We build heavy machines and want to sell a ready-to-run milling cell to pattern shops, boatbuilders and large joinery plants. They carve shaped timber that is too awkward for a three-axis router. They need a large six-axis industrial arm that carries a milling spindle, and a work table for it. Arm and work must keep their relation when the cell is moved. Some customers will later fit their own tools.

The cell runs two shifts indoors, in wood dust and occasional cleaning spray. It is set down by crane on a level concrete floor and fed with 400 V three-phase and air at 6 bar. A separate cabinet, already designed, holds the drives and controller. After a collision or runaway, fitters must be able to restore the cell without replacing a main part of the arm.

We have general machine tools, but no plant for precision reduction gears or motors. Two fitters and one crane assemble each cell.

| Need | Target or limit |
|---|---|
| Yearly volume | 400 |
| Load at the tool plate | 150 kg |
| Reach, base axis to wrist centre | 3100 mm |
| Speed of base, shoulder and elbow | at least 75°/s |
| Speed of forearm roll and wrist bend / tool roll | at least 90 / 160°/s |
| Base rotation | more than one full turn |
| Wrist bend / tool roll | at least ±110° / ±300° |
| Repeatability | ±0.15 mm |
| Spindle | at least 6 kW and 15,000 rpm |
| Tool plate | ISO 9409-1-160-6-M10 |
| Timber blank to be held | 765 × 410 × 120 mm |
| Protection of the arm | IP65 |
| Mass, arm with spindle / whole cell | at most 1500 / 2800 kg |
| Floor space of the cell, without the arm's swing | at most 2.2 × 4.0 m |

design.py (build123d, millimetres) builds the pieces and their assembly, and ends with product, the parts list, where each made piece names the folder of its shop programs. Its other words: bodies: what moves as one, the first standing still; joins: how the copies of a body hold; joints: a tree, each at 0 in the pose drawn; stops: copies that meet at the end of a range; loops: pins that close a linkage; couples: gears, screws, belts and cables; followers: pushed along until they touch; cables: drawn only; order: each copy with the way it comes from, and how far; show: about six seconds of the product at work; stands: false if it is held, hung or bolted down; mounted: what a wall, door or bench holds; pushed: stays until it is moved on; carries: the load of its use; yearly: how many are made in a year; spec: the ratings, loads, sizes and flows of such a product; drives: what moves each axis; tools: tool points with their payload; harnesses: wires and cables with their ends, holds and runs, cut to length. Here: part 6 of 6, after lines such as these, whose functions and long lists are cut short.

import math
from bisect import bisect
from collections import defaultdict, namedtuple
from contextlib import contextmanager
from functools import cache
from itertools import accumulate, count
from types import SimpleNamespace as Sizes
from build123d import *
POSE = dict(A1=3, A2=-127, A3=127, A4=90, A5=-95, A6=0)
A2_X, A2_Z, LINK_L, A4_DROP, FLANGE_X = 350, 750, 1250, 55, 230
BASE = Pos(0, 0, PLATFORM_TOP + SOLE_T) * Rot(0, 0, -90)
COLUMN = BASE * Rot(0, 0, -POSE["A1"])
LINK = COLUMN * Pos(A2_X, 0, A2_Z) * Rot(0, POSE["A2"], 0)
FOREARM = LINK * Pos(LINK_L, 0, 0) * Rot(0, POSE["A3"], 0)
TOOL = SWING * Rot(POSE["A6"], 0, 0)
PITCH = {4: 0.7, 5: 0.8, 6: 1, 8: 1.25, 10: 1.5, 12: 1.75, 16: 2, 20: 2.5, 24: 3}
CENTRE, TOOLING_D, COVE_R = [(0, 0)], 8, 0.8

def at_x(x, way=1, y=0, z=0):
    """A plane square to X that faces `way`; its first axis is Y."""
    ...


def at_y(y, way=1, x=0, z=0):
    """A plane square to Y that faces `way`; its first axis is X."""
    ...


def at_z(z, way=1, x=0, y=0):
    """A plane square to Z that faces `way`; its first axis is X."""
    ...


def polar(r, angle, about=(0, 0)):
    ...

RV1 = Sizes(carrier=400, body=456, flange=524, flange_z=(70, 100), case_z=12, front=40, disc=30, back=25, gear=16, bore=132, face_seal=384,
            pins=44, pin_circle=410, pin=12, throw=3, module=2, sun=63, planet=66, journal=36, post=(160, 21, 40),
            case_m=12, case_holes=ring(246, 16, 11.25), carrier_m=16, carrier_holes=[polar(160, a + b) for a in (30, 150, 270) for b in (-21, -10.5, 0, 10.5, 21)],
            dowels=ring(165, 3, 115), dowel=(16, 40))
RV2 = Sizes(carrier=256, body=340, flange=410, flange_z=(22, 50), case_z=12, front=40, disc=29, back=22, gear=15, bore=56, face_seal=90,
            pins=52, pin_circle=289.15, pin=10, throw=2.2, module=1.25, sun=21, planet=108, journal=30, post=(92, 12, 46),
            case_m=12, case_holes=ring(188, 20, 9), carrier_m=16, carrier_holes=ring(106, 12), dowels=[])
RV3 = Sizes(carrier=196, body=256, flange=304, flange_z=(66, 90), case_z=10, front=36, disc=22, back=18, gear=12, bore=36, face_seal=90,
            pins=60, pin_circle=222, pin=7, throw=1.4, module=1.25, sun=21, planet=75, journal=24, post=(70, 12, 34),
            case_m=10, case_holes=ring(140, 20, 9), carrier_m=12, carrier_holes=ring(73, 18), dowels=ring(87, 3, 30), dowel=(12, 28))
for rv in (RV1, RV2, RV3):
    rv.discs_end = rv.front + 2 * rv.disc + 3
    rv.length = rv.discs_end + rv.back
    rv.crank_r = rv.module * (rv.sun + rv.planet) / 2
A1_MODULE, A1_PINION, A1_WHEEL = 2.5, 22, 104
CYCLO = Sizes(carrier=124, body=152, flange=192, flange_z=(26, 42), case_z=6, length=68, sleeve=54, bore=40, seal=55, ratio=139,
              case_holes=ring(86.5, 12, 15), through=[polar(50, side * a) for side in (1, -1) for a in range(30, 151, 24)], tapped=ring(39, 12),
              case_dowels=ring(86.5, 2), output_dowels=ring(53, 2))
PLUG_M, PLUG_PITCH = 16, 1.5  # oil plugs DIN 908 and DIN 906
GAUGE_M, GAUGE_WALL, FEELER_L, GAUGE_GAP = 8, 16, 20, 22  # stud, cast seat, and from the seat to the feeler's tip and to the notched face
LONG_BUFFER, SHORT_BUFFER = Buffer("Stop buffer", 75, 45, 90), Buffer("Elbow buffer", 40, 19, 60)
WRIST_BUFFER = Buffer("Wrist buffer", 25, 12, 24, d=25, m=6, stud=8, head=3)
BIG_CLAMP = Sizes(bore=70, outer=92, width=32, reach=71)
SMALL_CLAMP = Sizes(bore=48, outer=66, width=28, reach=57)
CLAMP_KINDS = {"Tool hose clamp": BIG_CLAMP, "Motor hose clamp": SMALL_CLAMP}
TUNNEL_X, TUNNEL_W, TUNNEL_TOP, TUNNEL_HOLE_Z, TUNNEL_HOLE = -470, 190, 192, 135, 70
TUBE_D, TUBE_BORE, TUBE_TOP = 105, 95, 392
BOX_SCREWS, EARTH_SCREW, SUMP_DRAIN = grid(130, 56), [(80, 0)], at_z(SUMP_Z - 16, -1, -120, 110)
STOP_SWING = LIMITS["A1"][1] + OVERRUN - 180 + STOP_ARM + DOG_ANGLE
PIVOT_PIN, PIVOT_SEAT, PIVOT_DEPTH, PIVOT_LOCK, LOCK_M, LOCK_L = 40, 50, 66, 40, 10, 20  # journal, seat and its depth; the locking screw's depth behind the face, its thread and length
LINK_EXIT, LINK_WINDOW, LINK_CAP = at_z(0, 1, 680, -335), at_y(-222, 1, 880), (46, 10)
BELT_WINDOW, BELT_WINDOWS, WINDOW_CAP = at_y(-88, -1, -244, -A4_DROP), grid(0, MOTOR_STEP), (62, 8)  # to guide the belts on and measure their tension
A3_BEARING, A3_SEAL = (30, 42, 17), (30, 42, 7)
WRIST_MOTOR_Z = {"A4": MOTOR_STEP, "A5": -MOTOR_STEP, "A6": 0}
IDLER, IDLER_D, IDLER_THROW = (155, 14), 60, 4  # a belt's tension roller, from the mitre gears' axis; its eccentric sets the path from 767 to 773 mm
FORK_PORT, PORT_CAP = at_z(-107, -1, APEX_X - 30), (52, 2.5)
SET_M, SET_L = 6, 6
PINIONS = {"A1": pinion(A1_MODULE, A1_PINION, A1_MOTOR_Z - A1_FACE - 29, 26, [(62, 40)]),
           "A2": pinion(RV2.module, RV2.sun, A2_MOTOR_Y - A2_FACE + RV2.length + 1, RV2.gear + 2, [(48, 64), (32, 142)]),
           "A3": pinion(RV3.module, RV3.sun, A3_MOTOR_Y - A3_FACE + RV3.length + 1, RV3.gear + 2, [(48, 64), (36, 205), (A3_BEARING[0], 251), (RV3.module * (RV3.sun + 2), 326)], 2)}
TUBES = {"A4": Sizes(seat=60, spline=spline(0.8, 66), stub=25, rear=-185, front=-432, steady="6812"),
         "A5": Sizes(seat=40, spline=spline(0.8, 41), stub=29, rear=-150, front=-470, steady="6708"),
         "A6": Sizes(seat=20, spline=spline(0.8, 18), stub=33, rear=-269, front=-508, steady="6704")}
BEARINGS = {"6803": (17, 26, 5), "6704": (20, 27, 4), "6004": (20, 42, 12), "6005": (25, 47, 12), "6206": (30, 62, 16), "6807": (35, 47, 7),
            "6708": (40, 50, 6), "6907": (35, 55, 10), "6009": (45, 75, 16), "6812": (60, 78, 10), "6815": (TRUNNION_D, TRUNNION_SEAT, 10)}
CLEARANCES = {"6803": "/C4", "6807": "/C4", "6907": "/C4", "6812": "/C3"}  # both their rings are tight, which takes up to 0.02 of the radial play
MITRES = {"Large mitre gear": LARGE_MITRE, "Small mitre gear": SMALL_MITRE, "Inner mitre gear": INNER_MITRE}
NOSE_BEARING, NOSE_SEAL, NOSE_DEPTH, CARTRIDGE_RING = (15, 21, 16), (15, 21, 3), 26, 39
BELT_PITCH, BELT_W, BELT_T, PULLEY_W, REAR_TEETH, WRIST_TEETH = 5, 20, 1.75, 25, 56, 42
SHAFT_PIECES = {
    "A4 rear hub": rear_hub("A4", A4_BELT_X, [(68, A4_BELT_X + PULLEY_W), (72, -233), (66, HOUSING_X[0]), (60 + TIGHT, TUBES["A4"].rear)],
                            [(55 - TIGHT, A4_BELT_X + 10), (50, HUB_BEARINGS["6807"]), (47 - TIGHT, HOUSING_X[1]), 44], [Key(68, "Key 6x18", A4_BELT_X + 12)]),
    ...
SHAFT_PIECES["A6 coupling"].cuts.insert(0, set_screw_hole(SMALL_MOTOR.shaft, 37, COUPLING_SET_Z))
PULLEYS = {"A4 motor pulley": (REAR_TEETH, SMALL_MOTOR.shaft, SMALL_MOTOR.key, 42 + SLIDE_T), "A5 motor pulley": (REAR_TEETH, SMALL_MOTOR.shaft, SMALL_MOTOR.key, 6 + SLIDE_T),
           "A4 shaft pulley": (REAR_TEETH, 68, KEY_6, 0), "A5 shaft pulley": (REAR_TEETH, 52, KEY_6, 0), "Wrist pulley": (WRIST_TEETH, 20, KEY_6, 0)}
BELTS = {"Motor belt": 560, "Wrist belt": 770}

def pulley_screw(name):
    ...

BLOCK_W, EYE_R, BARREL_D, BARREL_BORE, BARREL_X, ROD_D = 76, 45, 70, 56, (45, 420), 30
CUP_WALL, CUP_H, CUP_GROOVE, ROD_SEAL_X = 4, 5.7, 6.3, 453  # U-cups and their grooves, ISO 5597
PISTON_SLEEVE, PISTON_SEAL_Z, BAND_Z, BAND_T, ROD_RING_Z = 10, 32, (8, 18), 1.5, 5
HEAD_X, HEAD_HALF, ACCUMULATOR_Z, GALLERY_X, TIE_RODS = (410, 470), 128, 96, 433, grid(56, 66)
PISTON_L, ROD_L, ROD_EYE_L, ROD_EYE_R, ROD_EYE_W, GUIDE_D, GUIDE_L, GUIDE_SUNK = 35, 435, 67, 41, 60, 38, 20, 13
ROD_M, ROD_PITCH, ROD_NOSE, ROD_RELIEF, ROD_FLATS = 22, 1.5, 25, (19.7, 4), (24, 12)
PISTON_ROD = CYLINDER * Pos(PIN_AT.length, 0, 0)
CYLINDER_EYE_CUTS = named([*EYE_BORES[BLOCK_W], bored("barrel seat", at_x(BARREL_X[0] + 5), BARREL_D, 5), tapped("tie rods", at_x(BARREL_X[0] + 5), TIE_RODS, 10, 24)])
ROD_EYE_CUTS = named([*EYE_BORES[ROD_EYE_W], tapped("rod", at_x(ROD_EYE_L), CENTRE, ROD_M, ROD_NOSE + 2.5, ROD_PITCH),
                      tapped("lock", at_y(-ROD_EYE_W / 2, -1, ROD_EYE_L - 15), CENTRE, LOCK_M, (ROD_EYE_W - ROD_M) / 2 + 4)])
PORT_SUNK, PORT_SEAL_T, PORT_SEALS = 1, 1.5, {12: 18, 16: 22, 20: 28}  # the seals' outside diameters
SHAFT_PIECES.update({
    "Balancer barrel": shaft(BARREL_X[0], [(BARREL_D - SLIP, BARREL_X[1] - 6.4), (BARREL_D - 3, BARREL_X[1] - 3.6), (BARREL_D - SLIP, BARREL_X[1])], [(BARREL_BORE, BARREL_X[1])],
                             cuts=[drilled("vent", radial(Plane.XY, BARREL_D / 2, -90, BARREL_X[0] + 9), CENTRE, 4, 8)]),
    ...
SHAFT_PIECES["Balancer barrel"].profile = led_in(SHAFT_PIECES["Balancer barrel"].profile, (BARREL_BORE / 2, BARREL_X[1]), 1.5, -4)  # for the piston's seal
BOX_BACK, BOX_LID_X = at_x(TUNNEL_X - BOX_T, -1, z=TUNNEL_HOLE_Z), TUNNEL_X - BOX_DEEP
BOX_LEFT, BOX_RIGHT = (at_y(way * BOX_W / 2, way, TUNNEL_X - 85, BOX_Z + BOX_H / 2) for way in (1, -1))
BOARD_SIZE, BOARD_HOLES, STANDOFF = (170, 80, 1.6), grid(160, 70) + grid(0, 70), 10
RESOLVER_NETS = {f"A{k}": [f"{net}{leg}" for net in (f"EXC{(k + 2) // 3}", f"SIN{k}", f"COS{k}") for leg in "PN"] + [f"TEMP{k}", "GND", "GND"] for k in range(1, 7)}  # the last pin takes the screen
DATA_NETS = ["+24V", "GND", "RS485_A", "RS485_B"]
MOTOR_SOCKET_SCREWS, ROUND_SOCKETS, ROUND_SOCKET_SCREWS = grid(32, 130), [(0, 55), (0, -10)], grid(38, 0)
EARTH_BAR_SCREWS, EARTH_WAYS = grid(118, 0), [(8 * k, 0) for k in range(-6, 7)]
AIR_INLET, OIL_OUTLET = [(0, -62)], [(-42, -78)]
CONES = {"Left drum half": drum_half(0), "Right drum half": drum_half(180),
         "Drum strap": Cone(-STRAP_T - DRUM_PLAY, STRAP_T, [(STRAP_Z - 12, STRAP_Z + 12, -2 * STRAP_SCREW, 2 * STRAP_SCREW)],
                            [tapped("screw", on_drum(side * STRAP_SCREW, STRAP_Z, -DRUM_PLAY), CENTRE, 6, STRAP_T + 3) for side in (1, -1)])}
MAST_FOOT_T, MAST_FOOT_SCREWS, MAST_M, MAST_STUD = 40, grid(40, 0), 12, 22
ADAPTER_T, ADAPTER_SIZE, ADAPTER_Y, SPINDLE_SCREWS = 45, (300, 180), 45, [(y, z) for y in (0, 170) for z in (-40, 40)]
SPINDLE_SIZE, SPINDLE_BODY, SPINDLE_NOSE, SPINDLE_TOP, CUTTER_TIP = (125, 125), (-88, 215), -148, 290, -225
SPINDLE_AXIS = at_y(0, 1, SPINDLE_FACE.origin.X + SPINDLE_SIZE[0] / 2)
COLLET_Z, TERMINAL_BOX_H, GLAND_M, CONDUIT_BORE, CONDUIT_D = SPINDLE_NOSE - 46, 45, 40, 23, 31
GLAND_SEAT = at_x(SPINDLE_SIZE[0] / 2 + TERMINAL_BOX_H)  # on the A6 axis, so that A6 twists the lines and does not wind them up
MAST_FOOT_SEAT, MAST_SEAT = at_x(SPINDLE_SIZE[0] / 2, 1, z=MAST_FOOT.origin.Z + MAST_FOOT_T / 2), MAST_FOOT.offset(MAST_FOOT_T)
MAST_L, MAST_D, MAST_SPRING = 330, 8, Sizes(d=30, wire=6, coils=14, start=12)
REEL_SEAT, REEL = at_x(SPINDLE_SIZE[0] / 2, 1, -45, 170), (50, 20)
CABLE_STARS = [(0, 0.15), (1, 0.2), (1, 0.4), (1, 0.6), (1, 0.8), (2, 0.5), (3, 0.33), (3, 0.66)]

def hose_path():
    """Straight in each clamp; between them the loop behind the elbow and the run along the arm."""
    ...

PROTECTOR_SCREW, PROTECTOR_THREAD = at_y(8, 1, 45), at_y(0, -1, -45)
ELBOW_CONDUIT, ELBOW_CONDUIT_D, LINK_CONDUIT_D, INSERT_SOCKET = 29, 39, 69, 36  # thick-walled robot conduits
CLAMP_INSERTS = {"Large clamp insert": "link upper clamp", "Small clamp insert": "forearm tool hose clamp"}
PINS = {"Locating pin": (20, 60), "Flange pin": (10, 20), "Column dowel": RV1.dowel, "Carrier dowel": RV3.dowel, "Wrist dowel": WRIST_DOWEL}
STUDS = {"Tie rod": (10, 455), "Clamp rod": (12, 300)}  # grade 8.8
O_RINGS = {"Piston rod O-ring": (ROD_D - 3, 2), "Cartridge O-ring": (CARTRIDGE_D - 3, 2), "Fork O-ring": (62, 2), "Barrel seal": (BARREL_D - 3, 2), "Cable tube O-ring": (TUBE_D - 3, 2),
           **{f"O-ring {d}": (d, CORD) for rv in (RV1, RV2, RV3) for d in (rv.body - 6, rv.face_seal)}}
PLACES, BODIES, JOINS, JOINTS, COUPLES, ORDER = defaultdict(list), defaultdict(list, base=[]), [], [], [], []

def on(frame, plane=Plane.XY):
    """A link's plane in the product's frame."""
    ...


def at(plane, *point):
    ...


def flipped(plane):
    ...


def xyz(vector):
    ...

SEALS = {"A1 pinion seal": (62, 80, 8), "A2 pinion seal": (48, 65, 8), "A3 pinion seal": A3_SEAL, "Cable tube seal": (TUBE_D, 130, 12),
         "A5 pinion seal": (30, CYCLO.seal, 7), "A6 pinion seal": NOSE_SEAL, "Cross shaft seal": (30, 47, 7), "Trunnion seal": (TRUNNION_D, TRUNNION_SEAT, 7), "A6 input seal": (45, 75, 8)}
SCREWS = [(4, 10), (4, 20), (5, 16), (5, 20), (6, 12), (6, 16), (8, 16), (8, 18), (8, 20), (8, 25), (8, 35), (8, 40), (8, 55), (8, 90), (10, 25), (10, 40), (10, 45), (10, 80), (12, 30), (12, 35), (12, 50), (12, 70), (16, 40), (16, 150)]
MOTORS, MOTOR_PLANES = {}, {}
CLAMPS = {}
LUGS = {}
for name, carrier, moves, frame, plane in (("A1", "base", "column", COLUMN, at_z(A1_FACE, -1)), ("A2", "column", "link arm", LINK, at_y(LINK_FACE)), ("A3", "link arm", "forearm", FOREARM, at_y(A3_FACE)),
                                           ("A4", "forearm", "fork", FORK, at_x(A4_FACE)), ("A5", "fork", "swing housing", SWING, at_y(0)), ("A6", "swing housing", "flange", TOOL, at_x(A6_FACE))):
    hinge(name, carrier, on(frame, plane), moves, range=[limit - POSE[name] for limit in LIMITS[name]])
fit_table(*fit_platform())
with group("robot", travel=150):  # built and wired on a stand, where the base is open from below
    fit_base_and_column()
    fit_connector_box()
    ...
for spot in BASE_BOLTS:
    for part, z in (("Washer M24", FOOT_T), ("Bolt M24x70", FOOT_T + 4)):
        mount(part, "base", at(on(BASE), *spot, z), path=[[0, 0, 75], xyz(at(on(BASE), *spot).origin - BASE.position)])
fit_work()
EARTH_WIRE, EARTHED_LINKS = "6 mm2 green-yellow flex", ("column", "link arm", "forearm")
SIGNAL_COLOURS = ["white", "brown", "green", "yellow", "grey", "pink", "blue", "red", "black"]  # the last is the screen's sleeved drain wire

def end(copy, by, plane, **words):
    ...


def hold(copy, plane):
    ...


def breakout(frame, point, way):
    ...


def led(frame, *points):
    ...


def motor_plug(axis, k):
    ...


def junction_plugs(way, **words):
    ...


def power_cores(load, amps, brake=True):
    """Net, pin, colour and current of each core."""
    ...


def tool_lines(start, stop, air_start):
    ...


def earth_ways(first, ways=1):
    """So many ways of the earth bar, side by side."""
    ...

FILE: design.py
def arm_harness():
    left, right = on(BASE, flipped(BOX_LEFT)), on(BASE, BOX_RIGHT)
    ends = {"motors": end("Connector box-1", "heavy-duty 36", left.offset(16), drawn="Motor socket-1", amps=40, mm2=4),
            "inlet": end("Connector box-1", "M23 6", flipped(at(right, *ROUND_SOCKETS[1], -14)), drawn="Round socket-2"),
            "inlet air": end("Air inlet-1", "fitting", flipped(at(right, *AIR_INLET[0], -16))), **junction_plugs(-1, exit=xyz(on(FOREARM, at_y(0, -1)).z_dir))}
    ends.update({"sump": end("Drain coupling-1", "fitting", on(BASE, SUMP_DRAIN.offset(22)), after="Drain coupling-1"), "drain": end("Drain coupling-2", "fitting", flipped(at(right, *OIL_OUTLET[0], -16)))})
    ends.update({"earth bar": earth_ways(1, 11), "cores": {"by": "strip", **breakout(BASE, (TUNNEL_X - 40, 0, TUNNEL_HOLE_Z), (-1, 0, 0))}})  # the power cables' jackets end in the box
    cables = [*tool_lines("cores", "junction", "inlet air"), {"kind": "PU hose 8x6", "d": 8, "from": "sump", "to": "drain"}]  # the A1 oil is let out at the connector box
    core, pole, way = count(1), count(1), count(1)
    wires = [[net, f"cores.{next(core)}", f"inlet.{pin}" if amps else f"earth bar.{next(way)}", "4 mm2 " + colour, amps] for net, pin, colour, amps in power_cores("spindle", 14, False)]
    ends.update({link + " lug": LUGS[link] for link in EARTHED_LINKS})
    wires += [["PE", f"earth bar.{next(way)}", "inlet.3", "4 mm2 green-yellow"], *(["PE", f"earth bar.{next(way)}", link + " lug.1", EARTH_WIRE] for link in EARTHED_LINKS)]
    for n, axis in enumerate(POSE):
        ends.update({axis + " power": motor_plug(axis, 0), axis + " resolver": motor_plug(axis, 1), axis + " board": {"board": "Resolver board-1", "ref": f"J{n + 2}", "keyed": "by label and length"}})
        size, d, amps = ("1.5", 10, 6) if axis in TUBES else ("4", 14, 12)
        cores = [[net, str(next(core)), str(pin), colour, current] for net, pin, colour, current in power_cores(axis, amps)]
        wires += [[net, "cores." + k, f"motors.{next(pole)}" if current else f"earth bar.{next(way)}", f"{size} mm2 {colour}", current] for net, k, _, colour, current in cores]
        cables += [{"kind": f"6x{size} screened robot cable, torsion-rated", "d": d, "from": "cores", "to": axis + " power", "cores": cores},
                   {"kind": "9x0.25 screened robot cable, torsion-rated: four twisted pairs and a drain wire", "d": 6.8, "from": axis + " board", "to": axis + " resolver",
                    "cores": [[net, str(k), str(k), colour, 0.03] for k, (net, colour) in enumerate(zip(RESOLVER_NETS[axis], SIGNAL_COLOURS), 1)]}]
    holds = {name: hold(*clamp) for name, clamp in CLAMPS.items() if name.split()[0] in ("column", "link", "forearm")}
    holds.update({"entry": hold("Cable entry-1", on(BASE, BOX_BACK.offset(-4))), "bay": breakout(COLUMN, (0, 0, 700), (0, 0, 1)), "elbow": breakout(FOREARM, (-222, 67, 209), (-1, 0, 0))})
    insert, centre = CLAMPS["link upper clamp"]
    holds["conduit end"] = hold(insert, centre.offset(INSERT_SOCKET))
    runs = [{"via": ["motors", 190, "cores"], "cover": "ties"}, {"via": ["earth bar", 260, "cores"], "cover": "ties"}, ["inlet", 195, "cores"], ["cores", 40, "entry"],
            ["column harness clamp", 350, "column lug"], ["link mouth clamp", 170, "link arm lug"], ["elbow", 120, "forearm lug"],
            ["inlet air", 205, "entry"], *([axis + " board", 215, "entry"] for axis in POSE),
            # A1 twists the loose cables, rated 360 degrees a metre, over the half metre along its axis and the free curl below it.
            {"via": ["entry", 1700, *led(BASE, (-290, -10, 115), (-150, -140, 60), (50, -190, 25), (185, -60, 15), (110, 25, 35), (5, 0, 150), (0, 0, 300)), "column harness clamp"], "cover": "sleeve"},
            ["column harness clamp", 50, "bay"], ["drain", 240, "entry"], ["entry", 490, *led(BASE, (-300, 35, 115), (-190, 85, 60)), "sump"],
            ["bay", 680, *led(COLUMN, (-30, -30, 810), (-150, -115, 830), (-250, -170, 690)), "A1 power"],
            ["bay", 630, *led(COLUMN, (-35, 0, 810), (-160, -30, 850), (-280, -65, 750)), "A1 resolver"],
            *(["bay", length, *led(COLUMN, (-20, 25, 810), (-70, y - 30, 790), (20, y - 20, 735), (110, y, 735)), name] for name, y, length in (("A2 power", 120, 700), ("A2 resolver", 140, 560))),
            {"via": ["bay", 685, *led(COLUMN, (0, -45, 790), (5, -135, 770), (15, -150, 620), (50, -150, 470)), "column hub clamp", 215, "column motor hose clamp"], "cover": "ties"},
            {"via": ["column motor hose clamp", 605, *led(COLUMN, (300, -345, 450), (260, -390, 520), (350, -330, 590)), "link mouth clamp", 880,
                     *led(LINK, (250, -290, 50), (540, -335, 70), (680, -335, 145)), "link exit clamp", 1360,
                     *led(LINK, (1150, -339, 195), (1370, -335, 150), (1455, -320, -20), (1390, -280, -190), (1290, -170, -245)), "forearm motor hose clamp", 480,
                     *led(FOREARM, (130, 90, 175), (0, 90, 200)), "forearm rear clamp"], "cover": "conduit 36"},
            ["forearm rear clamp", 62, "elbow"],
            *(["elbow", length, *led(FOREARM, (-330, y - 60, 150), (-300, y, 25)), name] for name, y, length in (("A3 power", 197, 430), ("A3 resolver", 234, 450))),
            *(["elbow", length + more, *led(FOREARM, (x + 110, 190, (z + 440) / 3), (x + 25, 230, z - A4_DROP + 20)), f"{axis} {name}"]
              for (axis, z), length in zip(WRIST_MOTOR_Z.items(), (420, 640, 510)) for name, x, more in (("power", -444, 0), ("resolver", -481, 25))),
            {"via": ["bay", 735, *led(COLUMN, (-45, 25, 790), (-140, 65, 750), (-225, 80, 540), (-290, 10, 420)), "column rear clamp"], "cover": "sleeve"},
            {"via": ["column rear clamp", 960, *led(COLUMN, (-480, 40, 398), (-470, 200, 398), (-310, 375, 396)), "column side clamp", 885,
                     *led(COLUMN, *((*polar(468, a), 396) for a in (72, 46, 20))), "column front clamp", 860,
                     *led(COLUMN, (450, -250, 410), (450, -420, 510), (410, -510, 680)), "link lower clamp", 886, "conduit end"], "cover": "conduit 52"}, ["conduit end", INSERT_SOCKET, "link upper clamp"],
            {"via": ["link upper clamp", 1140, *led(LINK, (1270, -540, 40), (1340, -450, -140), (1200, -240, -250)), "forearm tool hose clamp"], "cover": f"conduit {ELBOW_CONDUIT}"},  # thinner, to bend round A3
            *(["forearm tool hose clamp", length, *led(FOREARM, (520, -120, 110), (440, -20, 130), (x, 80, 136)), name] for name, x, length in (("junction", 335, 505), ("junction air", 295, 570)))]
    return {"name": "Arm", "after": "Junction box-1", "ends": ends, "holds": holds, "runs": runs, "cables": cables, "wires": wires}


# The lines enter the spindle on the A6 axis. They are long enough for the wrist's whole range, but the controller must cap the sum of A4 and A6 at 500 degrees either way, which twists them by 270 a metre.
# The reel's cord runs through the mast's eye and draws them up by a strap 750 from the gland, so that they hang above the upright cutter's tip; it pays out as A6 turns.
WRIST_LOOP, WRIST_LOOP_POINTS = 1850, [(-190, -190, 240), (20, -210, 350), (190, -480, 380), (340, -540, 170), (350, -240, 20), (260, -30, 0)]
MAST_EYE, REEL_STRAP = MAST_SEAT.offset(MAST_L).origin, Vector(440, 280, 290)
REEL_CORD = [(at(REEL_SEAT, 0, REEL[0] / 2, 14).origin, (0, 0, 1)), *((point, (REEL_STRAP - MAST_EYE).normalized()) for point in (MAST_EYE, REEL_STRAP))]


def tool_harness():
    gland = on(TOOL * SPINDLE_AXIS.location, GLAND_SEAT)
    stars = {f"star {k}": hold(f"Cable star-{k}", Plane(place)) for k, place in enumerate(PLACES["Cable star"], 1)}
    stars["hose end"] = hold("Hose reducer-1", Plane(PLACES["Hose reducer"][0]))
    along = [sum(line.length for line in hose_path()[:k]) + share * hose_path()[k].length for k, share in (*CABLE_STARS, (-1, 1))]
    first, *_, last = stars
    terminals = {name: end("Spindle body-1", by, at(gland, x, 0, -TERMINAL_BOX_H)) for name, by, x in (("spindle", "ferrule", 6), ("spindle air", "fitting", -7))}
    return {"name": "Tool", "ends": {**junction_plugs(1), **terminals}, "holds": {**stars, "gland": hold("Conduit gland-1", gland.offset(18))},
            "runs": [["junction", 570, first], ["junction air", 545, first], [*(word for name, a, b in zip(stars, along, along[1:]) for word in (name, round(b - a))), last],
                     {"via": [last, WRIST_LOOP, *led(TOOL * SPINDLE_AXIS.location, *WRIST_LOOP_POINTS), "gland"], "cover": f"blue conduit {CONDUIT_BORE}"},
                     ["gland", 59, "spindle"], ["gland", 64, "spindle air"]],
            "cables": tool_lines("junction", "spindle", "junction air")}


def data_harness():
    socket = end("Connector box-1", "M23 12", flipped(at(on(BASE, BOX_RIGHT), *ROUND_SOCKETS[0], -14)), drawn="Round socket-1")
    return {"name": "Data", "after": "Air inlet-1", "ends": {"socket": socket, "board": {"board": "Resolver board-1", "ref": "J1"}}, "runs": [{"via": ["socket", 125, "board"], "cover": "twisted"}],
            "wires": [[net, f"socket.{k}", f"board.{k}", "AWG24 " + colour, 0.3] for k, (net, colour) in enumerate(zip(DATA_NETS, ("red", "black", "green", "yellow")), 1)]}


def earth_harnesses():
    """From the motor socket's frame to the earth bar, and from the bar to the base casting."""
    frame = end("Motor socket-1", "screw", flipped(at(on(BASE, BOX_LEFT), -10, -50, -16)))
    return [{"name": name, "after": "Air inlet-1", "ends": {"bar": earth_ways(way), "far": far}, "runs": [["bar", length, "far"]], "wires": [["PE", "bar.1", "far.1", EARTH_WIRE]]}
            for name, way, far, length in (("Socket earth", 0, frame, 75), ("Earth", len(EARTH_WAYS) - 1, LUGS["base"], 170))]


# ---------------------------------------------------------------- the product
def made(material, finish, *names):
    return {name: {"folder": name.lower().replace(" ", "_"), "material": material, "finish": finish} for name in names}


def bought(name, material, finish, grams=None, **words):
    return {"bought": name, "material": material, "finish": finish, **({"grams": grams} if grams else {}), **words}


def threads(plane, spots, m, depth, pitch=0, male=False):
    """Threads that run from the plane, against its normal."""
    return [{"male": male, "d": m, "pitch": pitch or PITCH[m], "from": xyz(at(plane, *spot).origin), "to": xyz(at(plane, *spot, -depth).origin)} for spot in spots]


def stud(m, length, pitch=0):
    return threads(Plane.XY, CENTRE, m, length, pitch, True)


ORANGE, BLACK, RED, GREY = "#ee6a1c paint", "#17181a paint", "#b02a20 paint", "#8d9295 paint"
STEEL, MILD, GEAR_STEEL = "steel C45", "mild steel S235", "case-hardening steel 16MnCr5"
PIECES = {
    **made("ductile iron", ORANGE, "Base", "Column", "Link arm"),
    **made("aluminium A356", ORANGE, "Forearm", "Arm extension", "Wrist root", "Wrist fork", "Wrist cover", "Swing housing"),  # T6; the foundry's heat treatment has no step of its own
    **made("aluminium 6061-T6", ORANGE, "Motor plate", "Wrist collar"),
    **made("aluminium 6061-T6", "aluminium", "Shaft bearing plate", "Steady plate", "Spindle adapter", "Spindle plate", "Hose post", "Mast foot"),
    **made(GEAR_STEEL, "steel", "A6 pinion shaft", *(axis + " pinion" for axis in PINIONS)),
    **made(STEEL, "steel", *(name for name in SHAFT_PIECES if name != "A6 pinion shaft" and not name.endswith("plate") and not name.startswith("Balancer")), *(axis + " drive shaft" for axis in TUBES)),
    **made(STEEL, "blackened steel", "Tool flange"),
    **made("alloy steel 42CrMo4", "steel", "Balancer pin"),
    **made("ductile iron", "steel", "Balancer piston"),
    **made(STEEL, "chrome", "Piston rod"),
    **made(STEEL, BLACK, "Balancer barrel", "Cylinder head", "Cylinder eye", "Rod eye"),
    **made("steel DC01", BLACK, *CONES, "Shoulder guard", "Connector box", "Box lid"),
    **made("aluminium 5052-H32", BLACK, "Side plate"),
    **made(MILD, BLACK, "Lifting lug", "Motor slide", "Long rail", "Cross rail", "Rail foot", "Outrigger", "Outrigger pad", "Bracket pad", "Deck plate", "Sole plate"),
    **made("structural steel S355", BLACK, "Floor bracket"),
    **made("structural steel S355", "blackened steel", "Stop ring", "Pressure ring"),
    **made(MILD, "blackened steel", "Gauge holder", "Gauge angle"),
    **made(MILD, RED, "Stand foot", "Stand leg", "Stand rail", "Stand gusset", "Stand top", "Table post", "Table top"),
    **made(MILD, "zinc steel", "Clamp bar"),
    **made("FR4", "green plastic", "Resolver board"),
    **{f"Screw M{m}x{length}": {"bought": f"ISO4762 M{m}x{length}", "finish": "blackened steel"} for m, length in SCREWS},
    **{name: {"bought": "ISO4017 " + name.split()[1]} for name in ("Bolt M20x40", "Bolt M24x70")},
    **{f"Nut M{m}": {"bought": f"ISO4032 M{m}"} for m in (10, 12)},
    **{name: {"bought": f"ISO2338 {d}x{length}"} for name, (d, length) in PINS.items()},
    **{name: {"bought": f"ROD M{m}x{length}"} for name, (m, length) in STUDS.items()},
    **{name: {"bought": f"ORING {bore}x{cord}"} for name, (bore, cord) in O_RINGS.items()},
    **{name: bought("parallel key DIN 6885 A " + name.split()[1], STEEL, "steel") for name in PLACES if name.startswith("Key")},

    **{f"Bearing {size} {side} ring": bought("deep-groove ball bearing {}-2RS{}, {} x {} x {}".format(size, CLEARANCES.get(size, ""), *BEARINGS[size]), "bearing steel 100Cr6", "steel") for size in BEARINGS for side in ("outer", "inner")},
    **{name: bought("rotary shaft seal {} x {} x {}".format(*size), "rubber FKM", "black rubber") for name, size in SEALS.items()},
    **{name: bought(f"hydraulic {name.lower()} {d} x {d + 2 * CUP_WALL} x {CUP_H}, fabric-reinforced NBR u-cup, 250 bar", "rubber NBR", "black rubber") for name, d in (("Rod seal", ROD_D), ("Piston seal", BARREL_BORE - 2 * CUP_WALL))},
    **{name: bought(f"timing pulley HTD 5M, {teeth} teeth, bore {bore} with keyway {key.w} x {key.way}", "aluminium 7075-T6", "aluminium", threads=threads(cut.plane, CENTRE, SET_M, cut.depth))
       for name, (teeth, bore, key, _) in PULLEYS.items() for cut in [pulley_screw(name)]},
    **{name: bought(f"steel-corded timing belt HTD {length}-5M-{BELT_W}", "TPU", "black rubber", flexible=True) for name, length in BELTS.items()},
    **{name: bought(f"hardened mitre gear, module {g.module}, {g.teeth} teeth, mounting distance {g.back}, " + (f"bore {g.bore} with keyway {g.key.w} x {g.key.way}" if g.key else f"bore splined {g.spline.module} x {g.spline.teeth}"), GEAR_STEEL, "steel") for name, g in MITRES.items()},
    **{name: bought(f"hinged conduit clamp, bore {c.bore}", "PA6-GF30", "black plastic") for name, c in CLAMP_KINDS.items()},
    "Button screw M6x10": {"bought": "ISO7380 M6x10"},
    "Washer M12": bought("hardened washer EN 14399-6, 13 x 24 x 3", STEEL, "zinc steel"),
    "Washer M24": {"bought": "ISO7089 M24"},
    "Support ring": bought("support ring DIN 988 30 x 42 x 2.5", "spring steel", "steel"),
    "Set screw": {"bought": f"ISO4026 M{SET_M}x{SET_L}"},
    "Circlip": bought("shaft circlip DIN 471 40 x 1.75", "spring steel", "blackened steel", flexible=True),
    "Mitre circlip": bought("shaft circlip DIN 471 20 x 1.2", "spring steel", "blackened steel", flexible=True),
    "Small circlip": bought("shaft circlip DIN 471 14 x 1", "spring steel", "blackened steel", flexible=True),
    **{f"Eye bearing {side} ring": bought("spherical plain bearing GE 40 UK-2RS, sealed, PTFE-lined, 40 x 62 x 28", "bearing steel 100Cr6", "steel") for side in ("outer", "inner")},
    "Lock screw": bought("dog-point set screw ISO 4028 M10x20", "alloy steel 42CrMo4", "blackened steel", threads=stud(LOCK_M, 15)),
    "Guide band": bought(f"piston guide tape 9.7 x {BAND_T}, bronze-filled PTFE", "PTFE", "brown plastic", flexible=True),
    "Diamond pin": bought("flat-sided locating pin 20 x 60", "bearing steel 100Cr6", "steel"),
    **{name: bought("rubber-covered sealing cap {} x {}".format(*size), "rubber NBR", "black rubber") for name, size in (("Window cap", WINDOW_CAP), ("Link cap", LINK_CAP))},
    "Tube bush": bought(f"push-in cable protection bush for a bore of {TUBE_BORE}", "TPU", "black plastic"),
    "Hole plug": bought(f"flush polyurethane sealing plug {TOOLING_D} x 8", "TPU", ORANGE),
    "Port cap": bought("push-in dust cap {} x {}".format(*PORT_CAP), "rubber NBR", "black rubber"),
    "Taper plug": bought("taper screw plug DIN 906 M16x1.5", STEEL, "zinc steel", 12, threads=stud(PLUG_M, 10, PLUG_PITCH)),
    "Oil plug": bought("screw plug DIN 908 M16x1.5 with sealing ring", STEEL, "zinc steel", 22, threads=stud(PLUG_M, 12, PLUG_PITCH)),
    "Zeroing cartridge": bought("gauge cartridge M8 for the zeroing probe, with cap and a sprung feeler of 5 mm stroke", STEEL, "blackened steel", 45, threads=stud(GAUGE_M, 10)),
    **{b.piece: bought(f"one-shot crush buffer {b.d} x {b.length} with M{b.m} stud, {b.kn} kN over {b.stroke} mm", "aluminium 6061-T6", BLACK, threads=stud(b.m, b.stud))
       for b in (LONG_BUFFER, SHORT_BUFFER, WRIST_BUFFER)},
    "Accumulator": bought("diaphragm accumulator 0.75 l, 250 bar, nitrogen, M20x1.5", STEEL, BLACK, 3200, threads=stud(20, 16, 1.5)),
    "Pressure gauge": bought("pressure gauge 63, 250 bar, back entry M12x1.5", "stainless steel 304", "stainless steel", 210, threads=stud(12, 12, 1.5)),
    **{inner + " steady ring": bought(f"rubber damping ring for bearing {TUBES[inner].steady} in a bore of {TUBES[outer].spline.bore}", "rubber NBR", "black rubber") for inner, outer in (("A6", "A5"), ("A5", "A4"))},
    "Rod guide": bought(f"sintered bronze bush {ROD_D} x {GUIDE_D} x {GUIDE_L}", "phosphor bronze", "bronze"),
    "A3 needle bearing": bought("needle roller bearing RNA4905, {} x {} x {}".format(*A3_BEARING), "bearing steel 100Cr6", "steel"),
    "A6 needle bearing": bought("drawn cup needle bearing HK1516, {} x {} x {}".format(*NOSE_BEARING), "bearing steel 100Cr6", "steel"),
    "Thrust bearing": bought("axial needle bearing with centring washer AXW15, 15 x 31 x 3.2", "bearing steel 100Cr6", "steel"),
    **{f"Bonded seal M{m}": bought(f"bonded seal {m + 0.7} x {d} x {PORT_SEAL_T}, steel with NBR lip, 400 bar", MILD, "zinc steel") for m, d in PORT_SEALS.items()},
    "Gallery plug": bought("hydraulic blanking plug M16x1.5, 400 bar", STEEL, "zinc steel", 30, threads=stud(PLUG_M, 12, PLUG_PITCH)),
    "Charging coupling": bought("hydraulic test coupling M16x1.5 with check valve and cap, 400 bar", STEEL, "zinc steel", 75, threads=stud(PLUG_M, 12, PLUG_PITCH)),
    **{"Tensioner " + part: bought(f"eccentric tension roller {IDLER_D} x 22 with sealed needle bearing", "bearing steel 100Cr6", "steel") for part in ("eccentric", "roller")},
    "Rod boot": bought("rod bellows 30", "rubber NBR", "black rubber"),
    "Box gasket": bought("self-adhesive EPDM foam strip 4 x 3", "foam", "black rubber"),
    "Cable entry": bought("split cable grommet 70, bore 48", "rubber NBR", "black rubber"),
    "Hose reducer": bought(f"slit reducer from hose 70 to conduit {CONDUIT_BORE}", "rubber NBR", "black rubber"),
    **{name: bought(f"slit reducing insert for a clamp of {c.bore} and conduit {ELBOW_CONDUIT}", "rubber NBR", "black rubber") for name, c in zip(CLAMP_INSERTS, (BIG_CLAMP, SMALL_CLAMP))},
    "Conduit gland": bought(f"gland M{GLAND_M}x1.5 for conduit {CONDUIT_BORE}, with strain relief", "PA6", "black plastic", threads=stud(GLAND_M, 12, 1.5)),
    "Cable star": bought("slit cable star for hose 70", "rubber NBR", "black rubber"),
    "Spring reel": bought("spring retractor reel 50, 10 N, 1.2 m of steel cord with a hose strap, on an M6 stud", "PA6", GREY, 110, threads=stud(6, 8)),
    "Conduit mast": bought(f"tapered hose mast {MAST_D} x {MAST_L} with eye, on a close-wound spring with M{MAST_M} stud", "spring steel", "blackened steel", threads=stud(MAST_M, MAST_STUD)),
    "Standoff": bought("male-female hexagon standoff M4 x 10 + 6", "brass C360", "brass", threads=stud(4, 6) + threads(at_z(STANDOFF), CENTRE, 4, STANDOFF - 1)),
    "Motor socket": bought("heavy-duty panel socket, size 24B, 36 poles, 690 V 40 A", "aluminium A380", GREY, 380),
    "Earth bar": bought(f"earth terminal bar, {len(EARTH_WAYS)} ways to 10 mm2", "brass C360", "brass"),
    "Round socket": bought("M23 flange socket", "brass C360", "nickel", 90),
    "Air inlet": bought("bulkhead push-in fitting M12x1 for 8 mm hose", "brass C360", "nickel", 35, threads=stud(12, 16, 1)),
    "Drain coupling": bought("self-sealing bulkhead coupling M12x1 for 8 mm oil hose", "brass C360", "nickel", 35, threads=stud(12, 16, 1)),
    "Junction box": bought("tool junction box, IP65, with M23 and air couplings", "aluminium A380", BLACK, 1400),
    "Tool hose": bought("corrugated protective hose, size 70", "TPU", "black rubber", 2100, flexible=True),
    "Wear ring": bought("split polyurethane wear ring for hose 70", "TPU", "black rubber"),
    "Protector half": bought("half-shell of a protector for hose 70", "PA6", "black plastic", threads=threads(PROTECTOR_THREAD, CENTRE, 5, 11)),
    "Collet": bought("spring collet ER32, 12 mm", "spring steel", "steel"),
    "Collet nut": bought("collet nut ER32, M40x1.5", STEEL, "blackened steel", threads=threads(at_z(14), CENTRE, 40, 17, 1.5)),
    "Cutter": bought("tool-steel router cutter 12 mm, two flutes", "tool steel O1", "steel"),
    "Wooden blank": bought("glued pine blank", "pine", "pine", prop=True)}

PIECES["Cylinder eye"]["threads"] = threads(CYLINDER_EYE_CUTS["tie rods"].plane, TIE_RODS, 10, CYLINDER_EYE_CUTS["tie rods"].depth)
PIECES["Rod eye"]["threads"] = threads(ROD_EYE_CUTS["rod"].plane, CENTRE, ROD_M, ROD_EYE_CUTS["rod"].depth, ROD_PITCH)
PIECES["Piston rod"]["threads"] = threads(at_z(ROD_L + ROD_NOSE), CENTRE, ROD_M, ROD_NOSE - ROD_RELIEF[1], ROD_PITCH, True)

SPINDLE = "milling spindle motor 400 V 7.5 kW, 18000 rpm, ER32, air-cooled"
PIECES["Spindle body"] = bought(SPINDLE, "aluminium 6061-T6", GREY, 21000, threads=threads(at_x(-SPINDLE_SIZE[0] / 2, -1), [(z, -y) for y, z in SPINDLE_SCREWS], 10, 20)
                                + threads(GLAND_SEAT, CENTRE, GLAND_M, 16, 1.5) + threads(MAST_FOOT_SEAT, MAST_FOOT_SCREWS, 8, 18) + threads(REEL_SEAT, CENTRE, 6, 12))
PIECES["Spindle shaft"] = bought(SPINDLE, STEEL, "steel", 6000, threads=threads(at_z(COLLET_Z, -1), CENTRE, 40, 18, 1.5, True))

RATIOS = {"A1": RV1.pins * RV1.planet / RV1.sun * A1_WHEEL / A1_PINION, "A2": RV2.pins * RV2.planet / RV2.sun, "A3": RV3.pins * RV3.planet / RV3.sun, **dict.fromkeys(TUBES, CYCLO.ratio)}
REDUCER_RATED = {"A1": 4900, "A2": 6900, "A3": 4900, **dict.fromkeys(TUBES, 800)}  # N m
REDUCER_PEAK = 2.5  # times as much while speeding up; the servo drives limit the motors' current to it
for axis, rv in (("A1", RV1), ("A2", RV2), ("A3", RV3)):
    unit = f"two-stage cycloidal reducer, {REDUCER_RATED[axis]} N m, {rv.pins} pins"
    PIECES.update({name: bought(unit, "bearing steel 100Cr6" if "bearing" in name else GEAR_STEEL, "steel") for name in PLACES if name.startswith(axis + " reducer")})
    PIECES[axis + " reducer seal"].update(material="rubber FKM", finish="black rubber")
    PIECES[axis + " reducer case"].update(material="ductile iron", finish=ORANGE if rv is RV3 else BLACK)
    if rv is RV1:
        PIECES["A1 reducer case"]["threads"] = threads(at_z(rv.flange_z[1]), rv.case_holes, rv.case_m, rv.flange_z[1] - rv.flange_z[0])
    else:
        PIECES[axis + " reducer carrier"]["threads"] = threads(at_z(0, -1), rv.carrier_holes, rv.carrier_m, 26)
unit = f"sealed hollow cycloidal reducer, {CYCLO.ratio} to 1, {REDUCER_RATED['A4']} N m, tilting moment 2100 N m"
PIECES.update({"Wrist reducer case": bought(unit, GEAR_STEEL, ORANGE), "Wrist reducer input": bought(unit, GEAR_STEEL, "steel"),
               "Wrist reducer output": bought(unit, GEAR_STEEL, "steel", threads=threads(at_z(0, -1), CYCLO.tapped, 10, 20))})

MOTOR_PARTS = {"case": ("aluminium 6061-T6", BLACK), "rotor": (STEEL, "steel"), "stator": ("copper", "copper"), "brake": (STEEL, "zinc steel"), "resolver": (STEEL, "steel")}
MAIN, WRIST = Sizes(rated=27, peak=62, kw=4.9, efficiency=0.85), Sizes(rated=11, peak=28, kw=2.3, efficiency=0.8)
for size, m, grams in (("Main", MAIN, (7000, 6500, 9000, 2700, 300)), ("Wrist", WRIST, (3400, 2800, 3600, 1400, 300))):
    unit = f"AC servo motor 400 V {m.kw} kW, {m.rated} N m at standstill, 4500 rpm at most, with 24 V brake and resolver"
    PIECES.update({f"{size} motor {part}": bought(unit, *look, g) for (part, look), g in zip(MOTOR_PARTS.items(), grams)})

SPEEDS, COUPLED = dict(A1=86, A2=84, A3=84, A4=100, A5=110, A6=184), dict(A5={"with": "A4"}, A6={"with": "A4"})
DRIVES = [{"joint": axis, "by": MOTORS[axis], "rated": min(math.floor(m.rated * ratio * m.efficiency), REDUCER_RATED[axis]), "peak": math.floor(min(m.peak * ratio * m.efficiency, REDUCER_PEAK * REDUCER_RATED[axis])),
           "speed": SPEEDS[axis], "brake": True, **COUPLED.get(axis, {})}
          for axis, ratio in RATIOS.items() for m in [WRIST if axis in TUBES else MAIN]]
DRIVES.append({"joint": "spindle", "by": ["Spindle body-1", "Spindle shaft-1"], "rated": 6, "peak": 9, "speed": 108000})

PATH = [(-6.4, 61.7, -27, -22.9, 34.3, 40.8, 2), (-6.4, 64.9, -26.4, -24.8, 32.8, 44.8, 0.6), (-8.8, 66, -28, -29.2, 37, 46.5, 0.5), (-11.1, 66, -28, -34.3, 40.8, 49.4, 0.5),
        (-13.4, 64.9, -26.3, -40.2, 44, 53.4, 0.5), (-15.9, 62.7, -23, -46.8, 46.3, 58.2, 0.5), (-15.9, 59.4, -23.6, -44.3, 49.1, 54.5, 0.5),
        (40, 35, -35, 0, 20, 0, 1.6), (0, 0, 0, 0, 0, 0, 1.4)]
SHOW = [{"move": {**dict(zip(POSE, angles)), "spindle": 1440 * k}, "seconds": seconds} for k, (*angles, seconds) in enumerate(PATH, 1)]

product = {
    "name": "Six-axis industrial robot, 150 kg at 3100 mm, with milling spindle, platform and table",
    "yearly": 400,
    "pieces": PIECES, "bodies": dict(BODIES), "joins": JOINS, "joints": JOINTS, "couples": COUPLES,
    "loops": [{"between": ["balancer rod", "link arm"], "at": xyz(PISTON_ROD.position), "axis": xyz(on(LINK, at_y(0)).z_dir)}],
    "followers": [{"joint": "trailing stop", "between": ["Stop ring-1", "Column-1"], "pushed": True}],
    "stops": [{"joint": "trailing stop", "at": side * STOP_SWING, "between": ["Stop ring-1", f"Stop buffer-{k}"]} for k, side in ((1, 1), (2, -1))],
    "drives": DRIVES,  # the counterbalance's pull, 6.9 kN m of A2's 10.8 at full reach, is not listed
    "harnesses": [arm_harness(), tool_harness(), data_harness(), *earth_harnesses()],
    "cables": [{"d": 1.5, "finish": "stainless steel", "through": [["flange", *breakout(TOOL * SPINDLE_AXIS.location, *point).values()] for point in REEL_CORD]}],
    "tools": [{"on": "Tool flange-1", "at": xyz(on(TOOL, at_x(FLANGE_X)).origin), "payload_kg": 150}],
    "carries": [{"on": ["Tool flange-1"], "newtons": 1470}],
    "stands": False, "mounted": [f"Floor bracket-{k}" for k in range(1, 5)],
    "spec": {"grams": 1265000 + 40000 + 1166000},
    "order": ORDER,
    "show": SHOW}
